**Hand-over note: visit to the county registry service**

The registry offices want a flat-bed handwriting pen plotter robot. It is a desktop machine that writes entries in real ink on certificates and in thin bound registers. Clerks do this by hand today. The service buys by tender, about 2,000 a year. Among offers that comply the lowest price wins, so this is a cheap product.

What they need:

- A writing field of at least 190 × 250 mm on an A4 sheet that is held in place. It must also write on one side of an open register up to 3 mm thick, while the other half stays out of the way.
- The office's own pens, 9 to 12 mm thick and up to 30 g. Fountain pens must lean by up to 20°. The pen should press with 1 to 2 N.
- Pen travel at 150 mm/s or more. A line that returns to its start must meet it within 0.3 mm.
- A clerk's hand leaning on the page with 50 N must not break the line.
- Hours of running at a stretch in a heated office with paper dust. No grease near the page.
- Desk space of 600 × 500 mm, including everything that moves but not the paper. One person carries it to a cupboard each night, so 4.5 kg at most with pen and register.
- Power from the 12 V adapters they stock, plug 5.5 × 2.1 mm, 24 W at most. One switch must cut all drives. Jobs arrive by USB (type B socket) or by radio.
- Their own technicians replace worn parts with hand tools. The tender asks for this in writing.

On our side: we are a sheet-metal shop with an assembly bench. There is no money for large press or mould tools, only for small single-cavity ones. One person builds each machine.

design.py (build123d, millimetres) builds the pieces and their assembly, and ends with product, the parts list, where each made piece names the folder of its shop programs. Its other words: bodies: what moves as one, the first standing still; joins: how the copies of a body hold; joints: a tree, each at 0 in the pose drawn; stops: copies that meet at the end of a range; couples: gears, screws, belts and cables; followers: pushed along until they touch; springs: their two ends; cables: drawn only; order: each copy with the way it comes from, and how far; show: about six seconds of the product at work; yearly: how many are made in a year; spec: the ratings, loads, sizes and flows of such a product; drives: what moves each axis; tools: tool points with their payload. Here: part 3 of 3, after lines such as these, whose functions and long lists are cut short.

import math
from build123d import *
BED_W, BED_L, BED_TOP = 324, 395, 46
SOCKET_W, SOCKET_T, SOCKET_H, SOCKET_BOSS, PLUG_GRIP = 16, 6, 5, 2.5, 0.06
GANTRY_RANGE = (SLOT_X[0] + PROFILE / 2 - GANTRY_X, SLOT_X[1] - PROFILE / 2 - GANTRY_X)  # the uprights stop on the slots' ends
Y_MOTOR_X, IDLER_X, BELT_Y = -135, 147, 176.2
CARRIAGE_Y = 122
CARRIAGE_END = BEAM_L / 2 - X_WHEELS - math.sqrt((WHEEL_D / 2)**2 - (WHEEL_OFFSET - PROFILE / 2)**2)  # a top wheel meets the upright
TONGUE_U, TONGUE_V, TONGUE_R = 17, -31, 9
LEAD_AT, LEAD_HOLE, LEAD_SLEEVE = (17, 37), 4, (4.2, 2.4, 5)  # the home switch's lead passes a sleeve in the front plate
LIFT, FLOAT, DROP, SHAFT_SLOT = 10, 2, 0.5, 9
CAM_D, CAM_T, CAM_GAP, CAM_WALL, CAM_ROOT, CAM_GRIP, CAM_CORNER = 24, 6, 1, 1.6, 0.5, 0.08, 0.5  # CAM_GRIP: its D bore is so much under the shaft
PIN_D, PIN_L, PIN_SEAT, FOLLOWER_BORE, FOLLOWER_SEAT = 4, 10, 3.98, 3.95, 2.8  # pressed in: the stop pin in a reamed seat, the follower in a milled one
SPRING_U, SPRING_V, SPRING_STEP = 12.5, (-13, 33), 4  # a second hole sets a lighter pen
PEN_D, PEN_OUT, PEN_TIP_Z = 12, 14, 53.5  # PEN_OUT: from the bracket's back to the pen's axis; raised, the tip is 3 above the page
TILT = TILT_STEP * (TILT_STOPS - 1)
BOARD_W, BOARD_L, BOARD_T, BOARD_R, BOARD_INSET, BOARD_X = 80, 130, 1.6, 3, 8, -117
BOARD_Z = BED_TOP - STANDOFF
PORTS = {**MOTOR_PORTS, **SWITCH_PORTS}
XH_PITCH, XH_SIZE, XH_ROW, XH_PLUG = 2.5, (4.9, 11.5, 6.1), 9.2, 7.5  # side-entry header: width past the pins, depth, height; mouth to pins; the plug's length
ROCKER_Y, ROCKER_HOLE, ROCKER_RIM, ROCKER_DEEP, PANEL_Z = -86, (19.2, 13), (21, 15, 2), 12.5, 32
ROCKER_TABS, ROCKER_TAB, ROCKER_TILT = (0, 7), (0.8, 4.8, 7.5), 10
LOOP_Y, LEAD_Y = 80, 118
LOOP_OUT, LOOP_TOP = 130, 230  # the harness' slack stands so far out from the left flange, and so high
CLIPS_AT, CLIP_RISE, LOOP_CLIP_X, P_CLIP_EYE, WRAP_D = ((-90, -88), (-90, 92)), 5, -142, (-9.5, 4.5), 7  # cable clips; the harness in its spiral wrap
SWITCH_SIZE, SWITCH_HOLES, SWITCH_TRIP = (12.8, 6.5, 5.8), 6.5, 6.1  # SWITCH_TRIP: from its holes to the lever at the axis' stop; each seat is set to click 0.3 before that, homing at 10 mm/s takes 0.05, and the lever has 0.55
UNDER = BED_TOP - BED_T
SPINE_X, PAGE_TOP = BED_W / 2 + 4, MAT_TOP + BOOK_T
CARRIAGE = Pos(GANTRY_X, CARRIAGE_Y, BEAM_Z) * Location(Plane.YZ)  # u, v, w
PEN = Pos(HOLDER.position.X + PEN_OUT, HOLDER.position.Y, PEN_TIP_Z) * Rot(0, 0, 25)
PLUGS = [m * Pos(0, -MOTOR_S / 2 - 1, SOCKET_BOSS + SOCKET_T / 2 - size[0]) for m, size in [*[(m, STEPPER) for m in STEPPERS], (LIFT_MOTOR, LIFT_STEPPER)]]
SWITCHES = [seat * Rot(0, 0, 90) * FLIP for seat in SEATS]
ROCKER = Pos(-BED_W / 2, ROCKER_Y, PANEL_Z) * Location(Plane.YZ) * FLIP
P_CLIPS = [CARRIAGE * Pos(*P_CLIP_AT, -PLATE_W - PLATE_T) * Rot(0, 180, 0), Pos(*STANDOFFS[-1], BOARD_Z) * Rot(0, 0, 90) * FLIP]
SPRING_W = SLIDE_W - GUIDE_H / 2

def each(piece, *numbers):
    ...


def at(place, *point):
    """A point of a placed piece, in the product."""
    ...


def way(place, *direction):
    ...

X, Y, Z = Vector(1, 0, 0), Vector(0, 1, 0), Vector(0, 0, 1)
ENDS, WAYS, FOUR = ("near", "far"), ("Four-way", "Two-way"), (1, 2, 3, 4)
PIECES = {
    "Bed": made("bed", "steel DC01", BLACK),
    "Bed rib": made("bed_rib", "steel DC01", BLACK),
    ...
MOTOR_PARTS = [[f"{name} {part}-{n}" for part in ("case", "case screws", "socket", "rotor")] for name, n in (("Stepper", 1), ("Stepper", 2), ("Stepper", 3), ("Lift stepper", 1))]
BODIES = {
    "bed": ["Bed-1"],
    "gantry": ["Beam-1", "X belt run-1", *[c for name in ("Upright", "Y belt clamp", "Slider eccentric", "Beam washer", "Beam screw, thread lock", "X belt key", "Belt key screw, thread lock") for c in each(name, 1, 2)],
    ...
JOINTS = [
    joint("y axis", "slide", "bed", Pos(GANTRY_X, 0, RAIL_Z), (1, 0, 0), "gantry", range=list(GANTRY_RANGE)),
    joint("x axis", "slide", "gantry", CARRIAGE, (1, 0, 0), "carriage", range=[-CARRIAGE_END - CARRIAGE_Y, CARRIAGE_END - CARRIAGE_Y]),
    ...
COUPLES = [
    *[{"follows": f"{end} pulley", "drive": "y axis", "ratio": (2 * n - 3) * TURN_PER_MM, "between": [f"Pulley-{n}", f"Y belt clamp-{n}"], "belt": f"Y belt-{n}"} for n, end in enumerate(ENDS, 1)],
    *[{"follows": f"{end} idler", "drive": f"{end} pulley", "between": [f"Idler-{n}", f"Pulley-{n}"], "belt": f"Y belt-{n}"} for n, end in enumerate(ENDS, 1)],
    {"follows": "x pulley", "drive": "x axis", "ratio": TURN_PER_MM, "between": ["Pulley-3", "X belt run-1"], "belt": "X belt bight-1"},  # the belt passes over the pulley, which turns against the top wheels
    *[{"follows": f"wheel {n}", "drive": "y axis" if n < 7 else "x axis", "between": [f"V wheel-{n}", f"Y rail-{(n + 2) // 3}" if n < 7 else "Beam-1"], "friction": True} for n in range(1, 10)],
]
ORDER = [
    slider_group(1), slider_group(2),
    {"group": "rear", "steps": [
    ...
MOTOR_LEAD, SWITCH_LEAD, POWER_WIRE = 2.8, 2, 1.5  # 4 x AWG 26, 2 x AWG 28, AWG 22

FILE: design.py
PORT_X, PORT_Z, CLIP_Z = BOARD_X + BOARD_W / 2 + 1.5, BOARD_Z - BOARD_T - XH_SIZE[2] / 2, UNDER - CLIP_RISE
EYE, BED_EYE = (Vector(at(place, P_CLIP_EYE[0], 0, P_CLIP_EYE[1])) for place in P_CLIPS)
TERMINALS = [Vector(at(place, 0, -5, SWITCH_SIZE[2] / 2)) for place in SWITCHES]
SOCKETS = [Vector(at(place, 0, -SOCKET_H, 0)) for place in PLUGS]


def lead(d, *stretches, finish="black rubber"):
    """Each stretch: a body, then the points on it with their directions."""
    return {"d": d, "finish": finish, "through": [[body, list(Vector(p)), list(Vector(to).normalized())] for body, *points in stretches for p, to in points]}


def from_port(port, lane, out, across=0, lift=0):
    """Out of a plug, along the board's edge, and back beside its end at y = lane."""
    y, side = PORTS[port] + across, math.copysign(1, lane)
    bend = min(out, abs(lane - y) / 2 - 1)
    return [((PORT_X, y, PORT_Z), X), ((PORT_X + out, y + side * bend, PORT_Z), side * Y), ((PORT_X + out, lane - side * bend, CLIP_Z + lift), side * Y), ((PORT_X + out - bend, lane, CLIP_Z + lift), -X)]


def y_motor_lead(n, s, out):
    x, y = CLIPS_AT[n][0], CLIPS_AT[n][1] + s * 1.2
    return lead(MOTOR_LEAD, ("bed", *from_port(f"{ENDS[n]} motor", y, out), ((x, y, CLIP_Z), -X), ((Y_MOTOR_X + 14, y, 33), -X), ((Y_MOTOR_X, s * (LEAD_Y - 12), 30), s * Y),
                             ((Y_MOTOR_X, s * LEAD_Y, UNDER - 3), Z), ((Y_MOTOR_X, s * LEAD_Y, SOCKETS[n].Z - 15), Z), ((Y_MOTOR_X, s * (LEAD_Y + 15), SOCKETS[n].Z), s * Y), (SOCKETS[n], s * Y)))


def y_home_lead(n, s, out):
    x, y, end = CLIPS_AT[n][0], CLIPS_AT[n][1] - s * 1.4, TERMINALS[n]
    return lead(SWITCH_LEAD, ("bed", *from_port(f"{ENDS[n]} home", y, out), ((x, y, CLIP_Z), -X), ((x - 30, y + s * 6, 25), s * Y - 2 * X),
                              (end + (0.5, -s * 28, 2), s * Y), (end + (0.5, -s * 5.6, 0), s * Y)))


def on_carriage(*points):
    """Points and directions over u, v and w."""
    return [(at(CARRIAGE, *p), way(CARRIAGE, *to)) for p, to in points]


def arch(across=0, lift=0):
    """From the clip under the bed, out of the left flange, round the loop of slack, and from above into the carriage's clip."""
    start = Vector(-BED_W / 2 - 8, LOOP_Y, PANEL_Z)
    drift = EYE.Y - LOOP_Y
    side = Vector(-BED_W / 2 - LOOP_OUT, LOOP_Y + drift / 4, (PANEL_Z + LOOP_TOP) / 2)
    top = Vector((side.X + EYE.X) / 2, EYE.Y - drift / 4, LOOP_TOP)
    bed = [(BED_EYE + 4 * X, -X), (BED_EYE - 4 * X, -X), (start, -X), (side, 4 * Z + Y)]
    carriage = [(top, 4 * X + Y), (EYE + 4 * Z, -Z), (EYE - 4 * Z, -Z)]
    return [[(p + across * Y + lift * Y.cross(to).normalized(), to) for p, to in points] for points in (bed, carriage)]


def harness(port, d, out, across, lift, *branch):
    bed, carriage = arch(across, lift)
    return lead(d, ("bed", *from_port(port, LOOP_Y + across, out, lift=lift - 2), *bed), ("carriage", *carriage, *branch))


def power_wire(tab, across):
    y = ROCKER_Y + 9 + 2 * across
    return lead(POWER_WIRE, ("bed", *from_port("power", y, 10 + across, across), ((BOARD_X + 10, y, PANEL_Z), -X), (at(ROCKER, tab, 0, -ROCKER_DEEP - ROCKER_TAB[2]), -X)), finish="red plastic")


# Supply: a stocked 12 V adapter, counted on for 2 A (24 W), on the 5.5 x 2.1 jack; the rocker switch and a 3 A fuse lie in its plus, and the switch stops all drives.
# Rails: 12 V (1.8 A at most) to four A4988 drivers; 3.3 V (0.5 A, step-down converter) to the ESP32, the USB bridge and the drivers' logic.
# Near Y, far Y and X motor: drivers A1 to A3, set to 1.125 A peak for 0.144 N m; lift motor: A4, 0.9 A peak for 0.09 N m; each on a four-core lead with keyed plugs at both ends.
# A driver loses 1.7 W at most; with its sink, at 35 K/W in the cover's air of 55 C, it stays near 115 C of the 150 allowed. Between jobs IO4 switches all four off.
# Near Y, far Y and X home switch: inputs IO16, IO17 and IO18, pulled up, each on a two-core lead. No brakes, encoders or fan.
# The carriage's three leads lie in one spiral wrap, gripped by a clip at each end, with 490 free between flange and carriage, for a span of 345 at most.
# As it leaves the carriage upward it stands as an arch, 80 or more above the page, and bends on 35 (five diameters) at the tightest.
CABLES = [
    y_motor_lead(0, -1, 26), y_motor_lead(1, 1, 34), y_home_lead(0, -1, 18), y_home_lead(1, 1, 29),
    lead(WRAP_D, *[(body, *points) for body, points in zip(("bed", "carriage"), arch())], finish="black plastic"),
    harness("x motor", MOTOR_LEAD, 23, 1.45, -0.6, *on_carriage(((39, 28, -30.5), (0, 0, -1)), ((39, 38, -40.5), (0, 1, 0)), ((33, 60, -42), (-1, 2, 0)), ((12, 70, -42), (-1, 0, 0))), (SOCKETS[2], -Z)),
    harness("lift motor", MOTOR_LEAD, 18, -1.45, -0.6, *on_carriage(((38.5, 28.5, -12), (1, 0, 3)), ((42, 38, -3), (0, 1, 0)), ((42, 52, -3), (0, 1, 0))), (SOCKETS[3], -Y)),
    harness("x home", SWITCH_LEAD, 12, 0, 1.6, *on_carriage(
        ((37, 32, -12), (0, 0, 1)), ((30, 36, 0), (-3, 1, 2)), ((*LEAD_AT, 10), (0, 0, 1)), ((*LEAD_AT, 15), (0, 0, 1)), ((18, 31, 21), (0, -1, 0)),
        ((19.5, -6, 21), (0, -1, 0)), ((TONGUE_U + 3, -12, 15), (0, 0, -1)), ((TONGUE_U + 3, -12, 12), (0, 0, -1))), (TERMINALS[2] + (0, -1, 3), -Z), (TERMINALS[2] + (0, -0.5, 0), -Z)),
    power_wire(ROCKER_TABS[1], -XH_PITCH / 2), power_wire(ROCKER_TABS[0], XH_PITCH / 2),
]

CAM_REACH = (CAM_D + PIN_D) / 2
ON_PAGE = CAM_REACH + LIFT / 2 - (PEN_TIP_Z - PAGE_TOP)  # the follower above the shaft, when the tip meets the page
PEN_DOWN = round(math.degrees(math.acos((ON_PAGE**2 + (LIFT / 2)**2 - CAM_REACH**2) / (ON_PAGE * LIFT))))
STROKES = [[(95, -40), (70, -48)], [(62, -62), (104, -62)], [(83, -45), (83, -88)], [(62, -105), (62, -140), (100, -140)], [(62, -225), (195, -225)]]
SHOW, here = [], (0, 0)
for stroke in STROKES:
    for k, point in enumerate(stroke):
        SHOW.append({"move": dict(zip(("y axis", "x axis"), point)), "seconds": round(0.15 + math.dist(here, point) / 180, 2)})
        here = point
        if k in (0, len(stroke) - 1):
            SHOW.append({"move": {"lift cam": 0 if k else PEN_DOWN}, "seconds": 0.15})

product = {
    "name": "Handwriting pen plotter robot",
    "yearly": 2000,
    "pieces": PIECES,
    "bodies": BODIES,
    "joins": [
        ["Mat-1", "Bed-1", "glue"], ["Notebook left half-1", "Mat-1", "rests"], ["Follower pin-1", "Pen plate-1", "press"],
        ["Stop pin-1", "Front plate-1", "press"], ["Lead sleeve-1", "Front plate-1", "press"], ["Lift cam-1", "Lift stepper rotor-1", "press"],
        ["Power switch housing-1", "Bed-1", "snap"],
        *[[rib, "Bed-1", "weld"] for rib in each("Bed rib", 1, 2)],  # spot welds 35 apart, under the mat
        *[[standoff, "Bed-1", "press"] for standoff in each("Standoff", *FOUR, 5)],
        *[[clip_nut, "Bed-1", "press"] for clip_nut in each("Paper clip nut", 1, 2)],
        *[[part, "Control board-1", "solder"] for part in ("Power jack-1", "USB socket-1", "Radio module-1")],
        *[[foot, "Bed-1", "press"] for foot in each("Foot", *FOUR)],  # twisted against its winding, the coil opens and slides on
        *[[grommet, "Bed-1", "snap"] for grommet in each("Grommet", 1, 2, 3)], *[[clip, "Bed-1", "glue"] for clip in each("Cable clip", 1, 2)],
        *[[f"Driver module-{n}", "Control board-1", "solder"] for n in FOUR], *[[f"Driver heat sink-{n}", f"Driver module-{n}", "glue"] for n in FOUR],
        *[[f"Motor plug-{n}", parts[2], "press"] for n, parts in enumerate(MOTOR_PARTS, 1)],  # all plugs hold by friction locks and come out by hand
        *[[f"{ways} header-{n}", "Control board-1", "solder"] for ways in WAYS for n in FOUR],
        *[[f"{ways} plug-{n}", f"{ways} header-{n}", "press"] for ways in WAYS for n in FOUR],
    ],
    "joints": JOINTS,
    "couples": COUPLES,
    "followers": [
        {"joint": "pen lift", "between": ["Follower pin-1", "Lift cam-1"], "toward": -1},
        *[{"joint": f"home lever {n}", "between": [f"Home switch lever-{n}", f"Upright-{min(n, 2)}"], "toward": -1} for n in (1, 2, 3)],
    ],
    "stops": [
        *[{"joint": "y axis", "at": end, "between": ["Upright-1", "Bed-1"]} for end in GANTRY_RANGE],
        {"joint": "x axis", "at": CARRIAGE_END - CARRIAGE_Y, "between": ["V wheel-8", "Upright-2"]},
        {"joint": "x axis", "at": -CARRIAGE_END - CARRIAGE_Y, "between": ["V wheel-7", "Upright-1"]},
        {"joint": "lift cam", "at": 0, "between": ["Lift cam-1", "Stop pin-1"]},
        *[{"joint": "pen lift", "at": end, "between": ["Pen plate-1", "Lift stepper rotor-1"]} for end in (-LIFT - DROP, FLOAT)],
        *[{"joint": "tilt", "at": end, "between": ["Pen bracket-1", "Bracket screw-2"]} for end in (0, TILT)],
    ],
    "springs": [{"copy": "Pen spring-1", "from": ["carriage", at(CARRIAGE, SPRING_U, SPRING_V[0] + 1, SPRING_W)], "to": ["pen slide", at(CARRIAGE, SPRING_U, SPRING_V[1] - 1, SPRING_W)]}],
    "drives": [
        *[{"joint": "y axis", "by": [f"Stepper case-{n}", f"Stepper rotor-{n}"], "rated": 17, "peak": 22.6, "speed": 200} for n in (1, 2)],
        {"joint": "x axis", "by": ["Stepper case-3", "Stepper rotor-3"], "rated": 17, "peak": 22.6, "speed": 200},
        {"joint": "lift cam", "by": ["Lift stepper case-1", "Lift stepper rotor-1"], "rated": 0.065, "peak": 0.09, "speed": 1800},
    ],
    "tools": [{"on": "Pen tip-1", "at": at(PEN), "payload_kg": 0.03}],
    "order": ORDER,
    "cables": CABLES,
    "show": SHOW,
    "spec": {"grams": 3650 + 200, "volts": 12, "watts": 24},
}
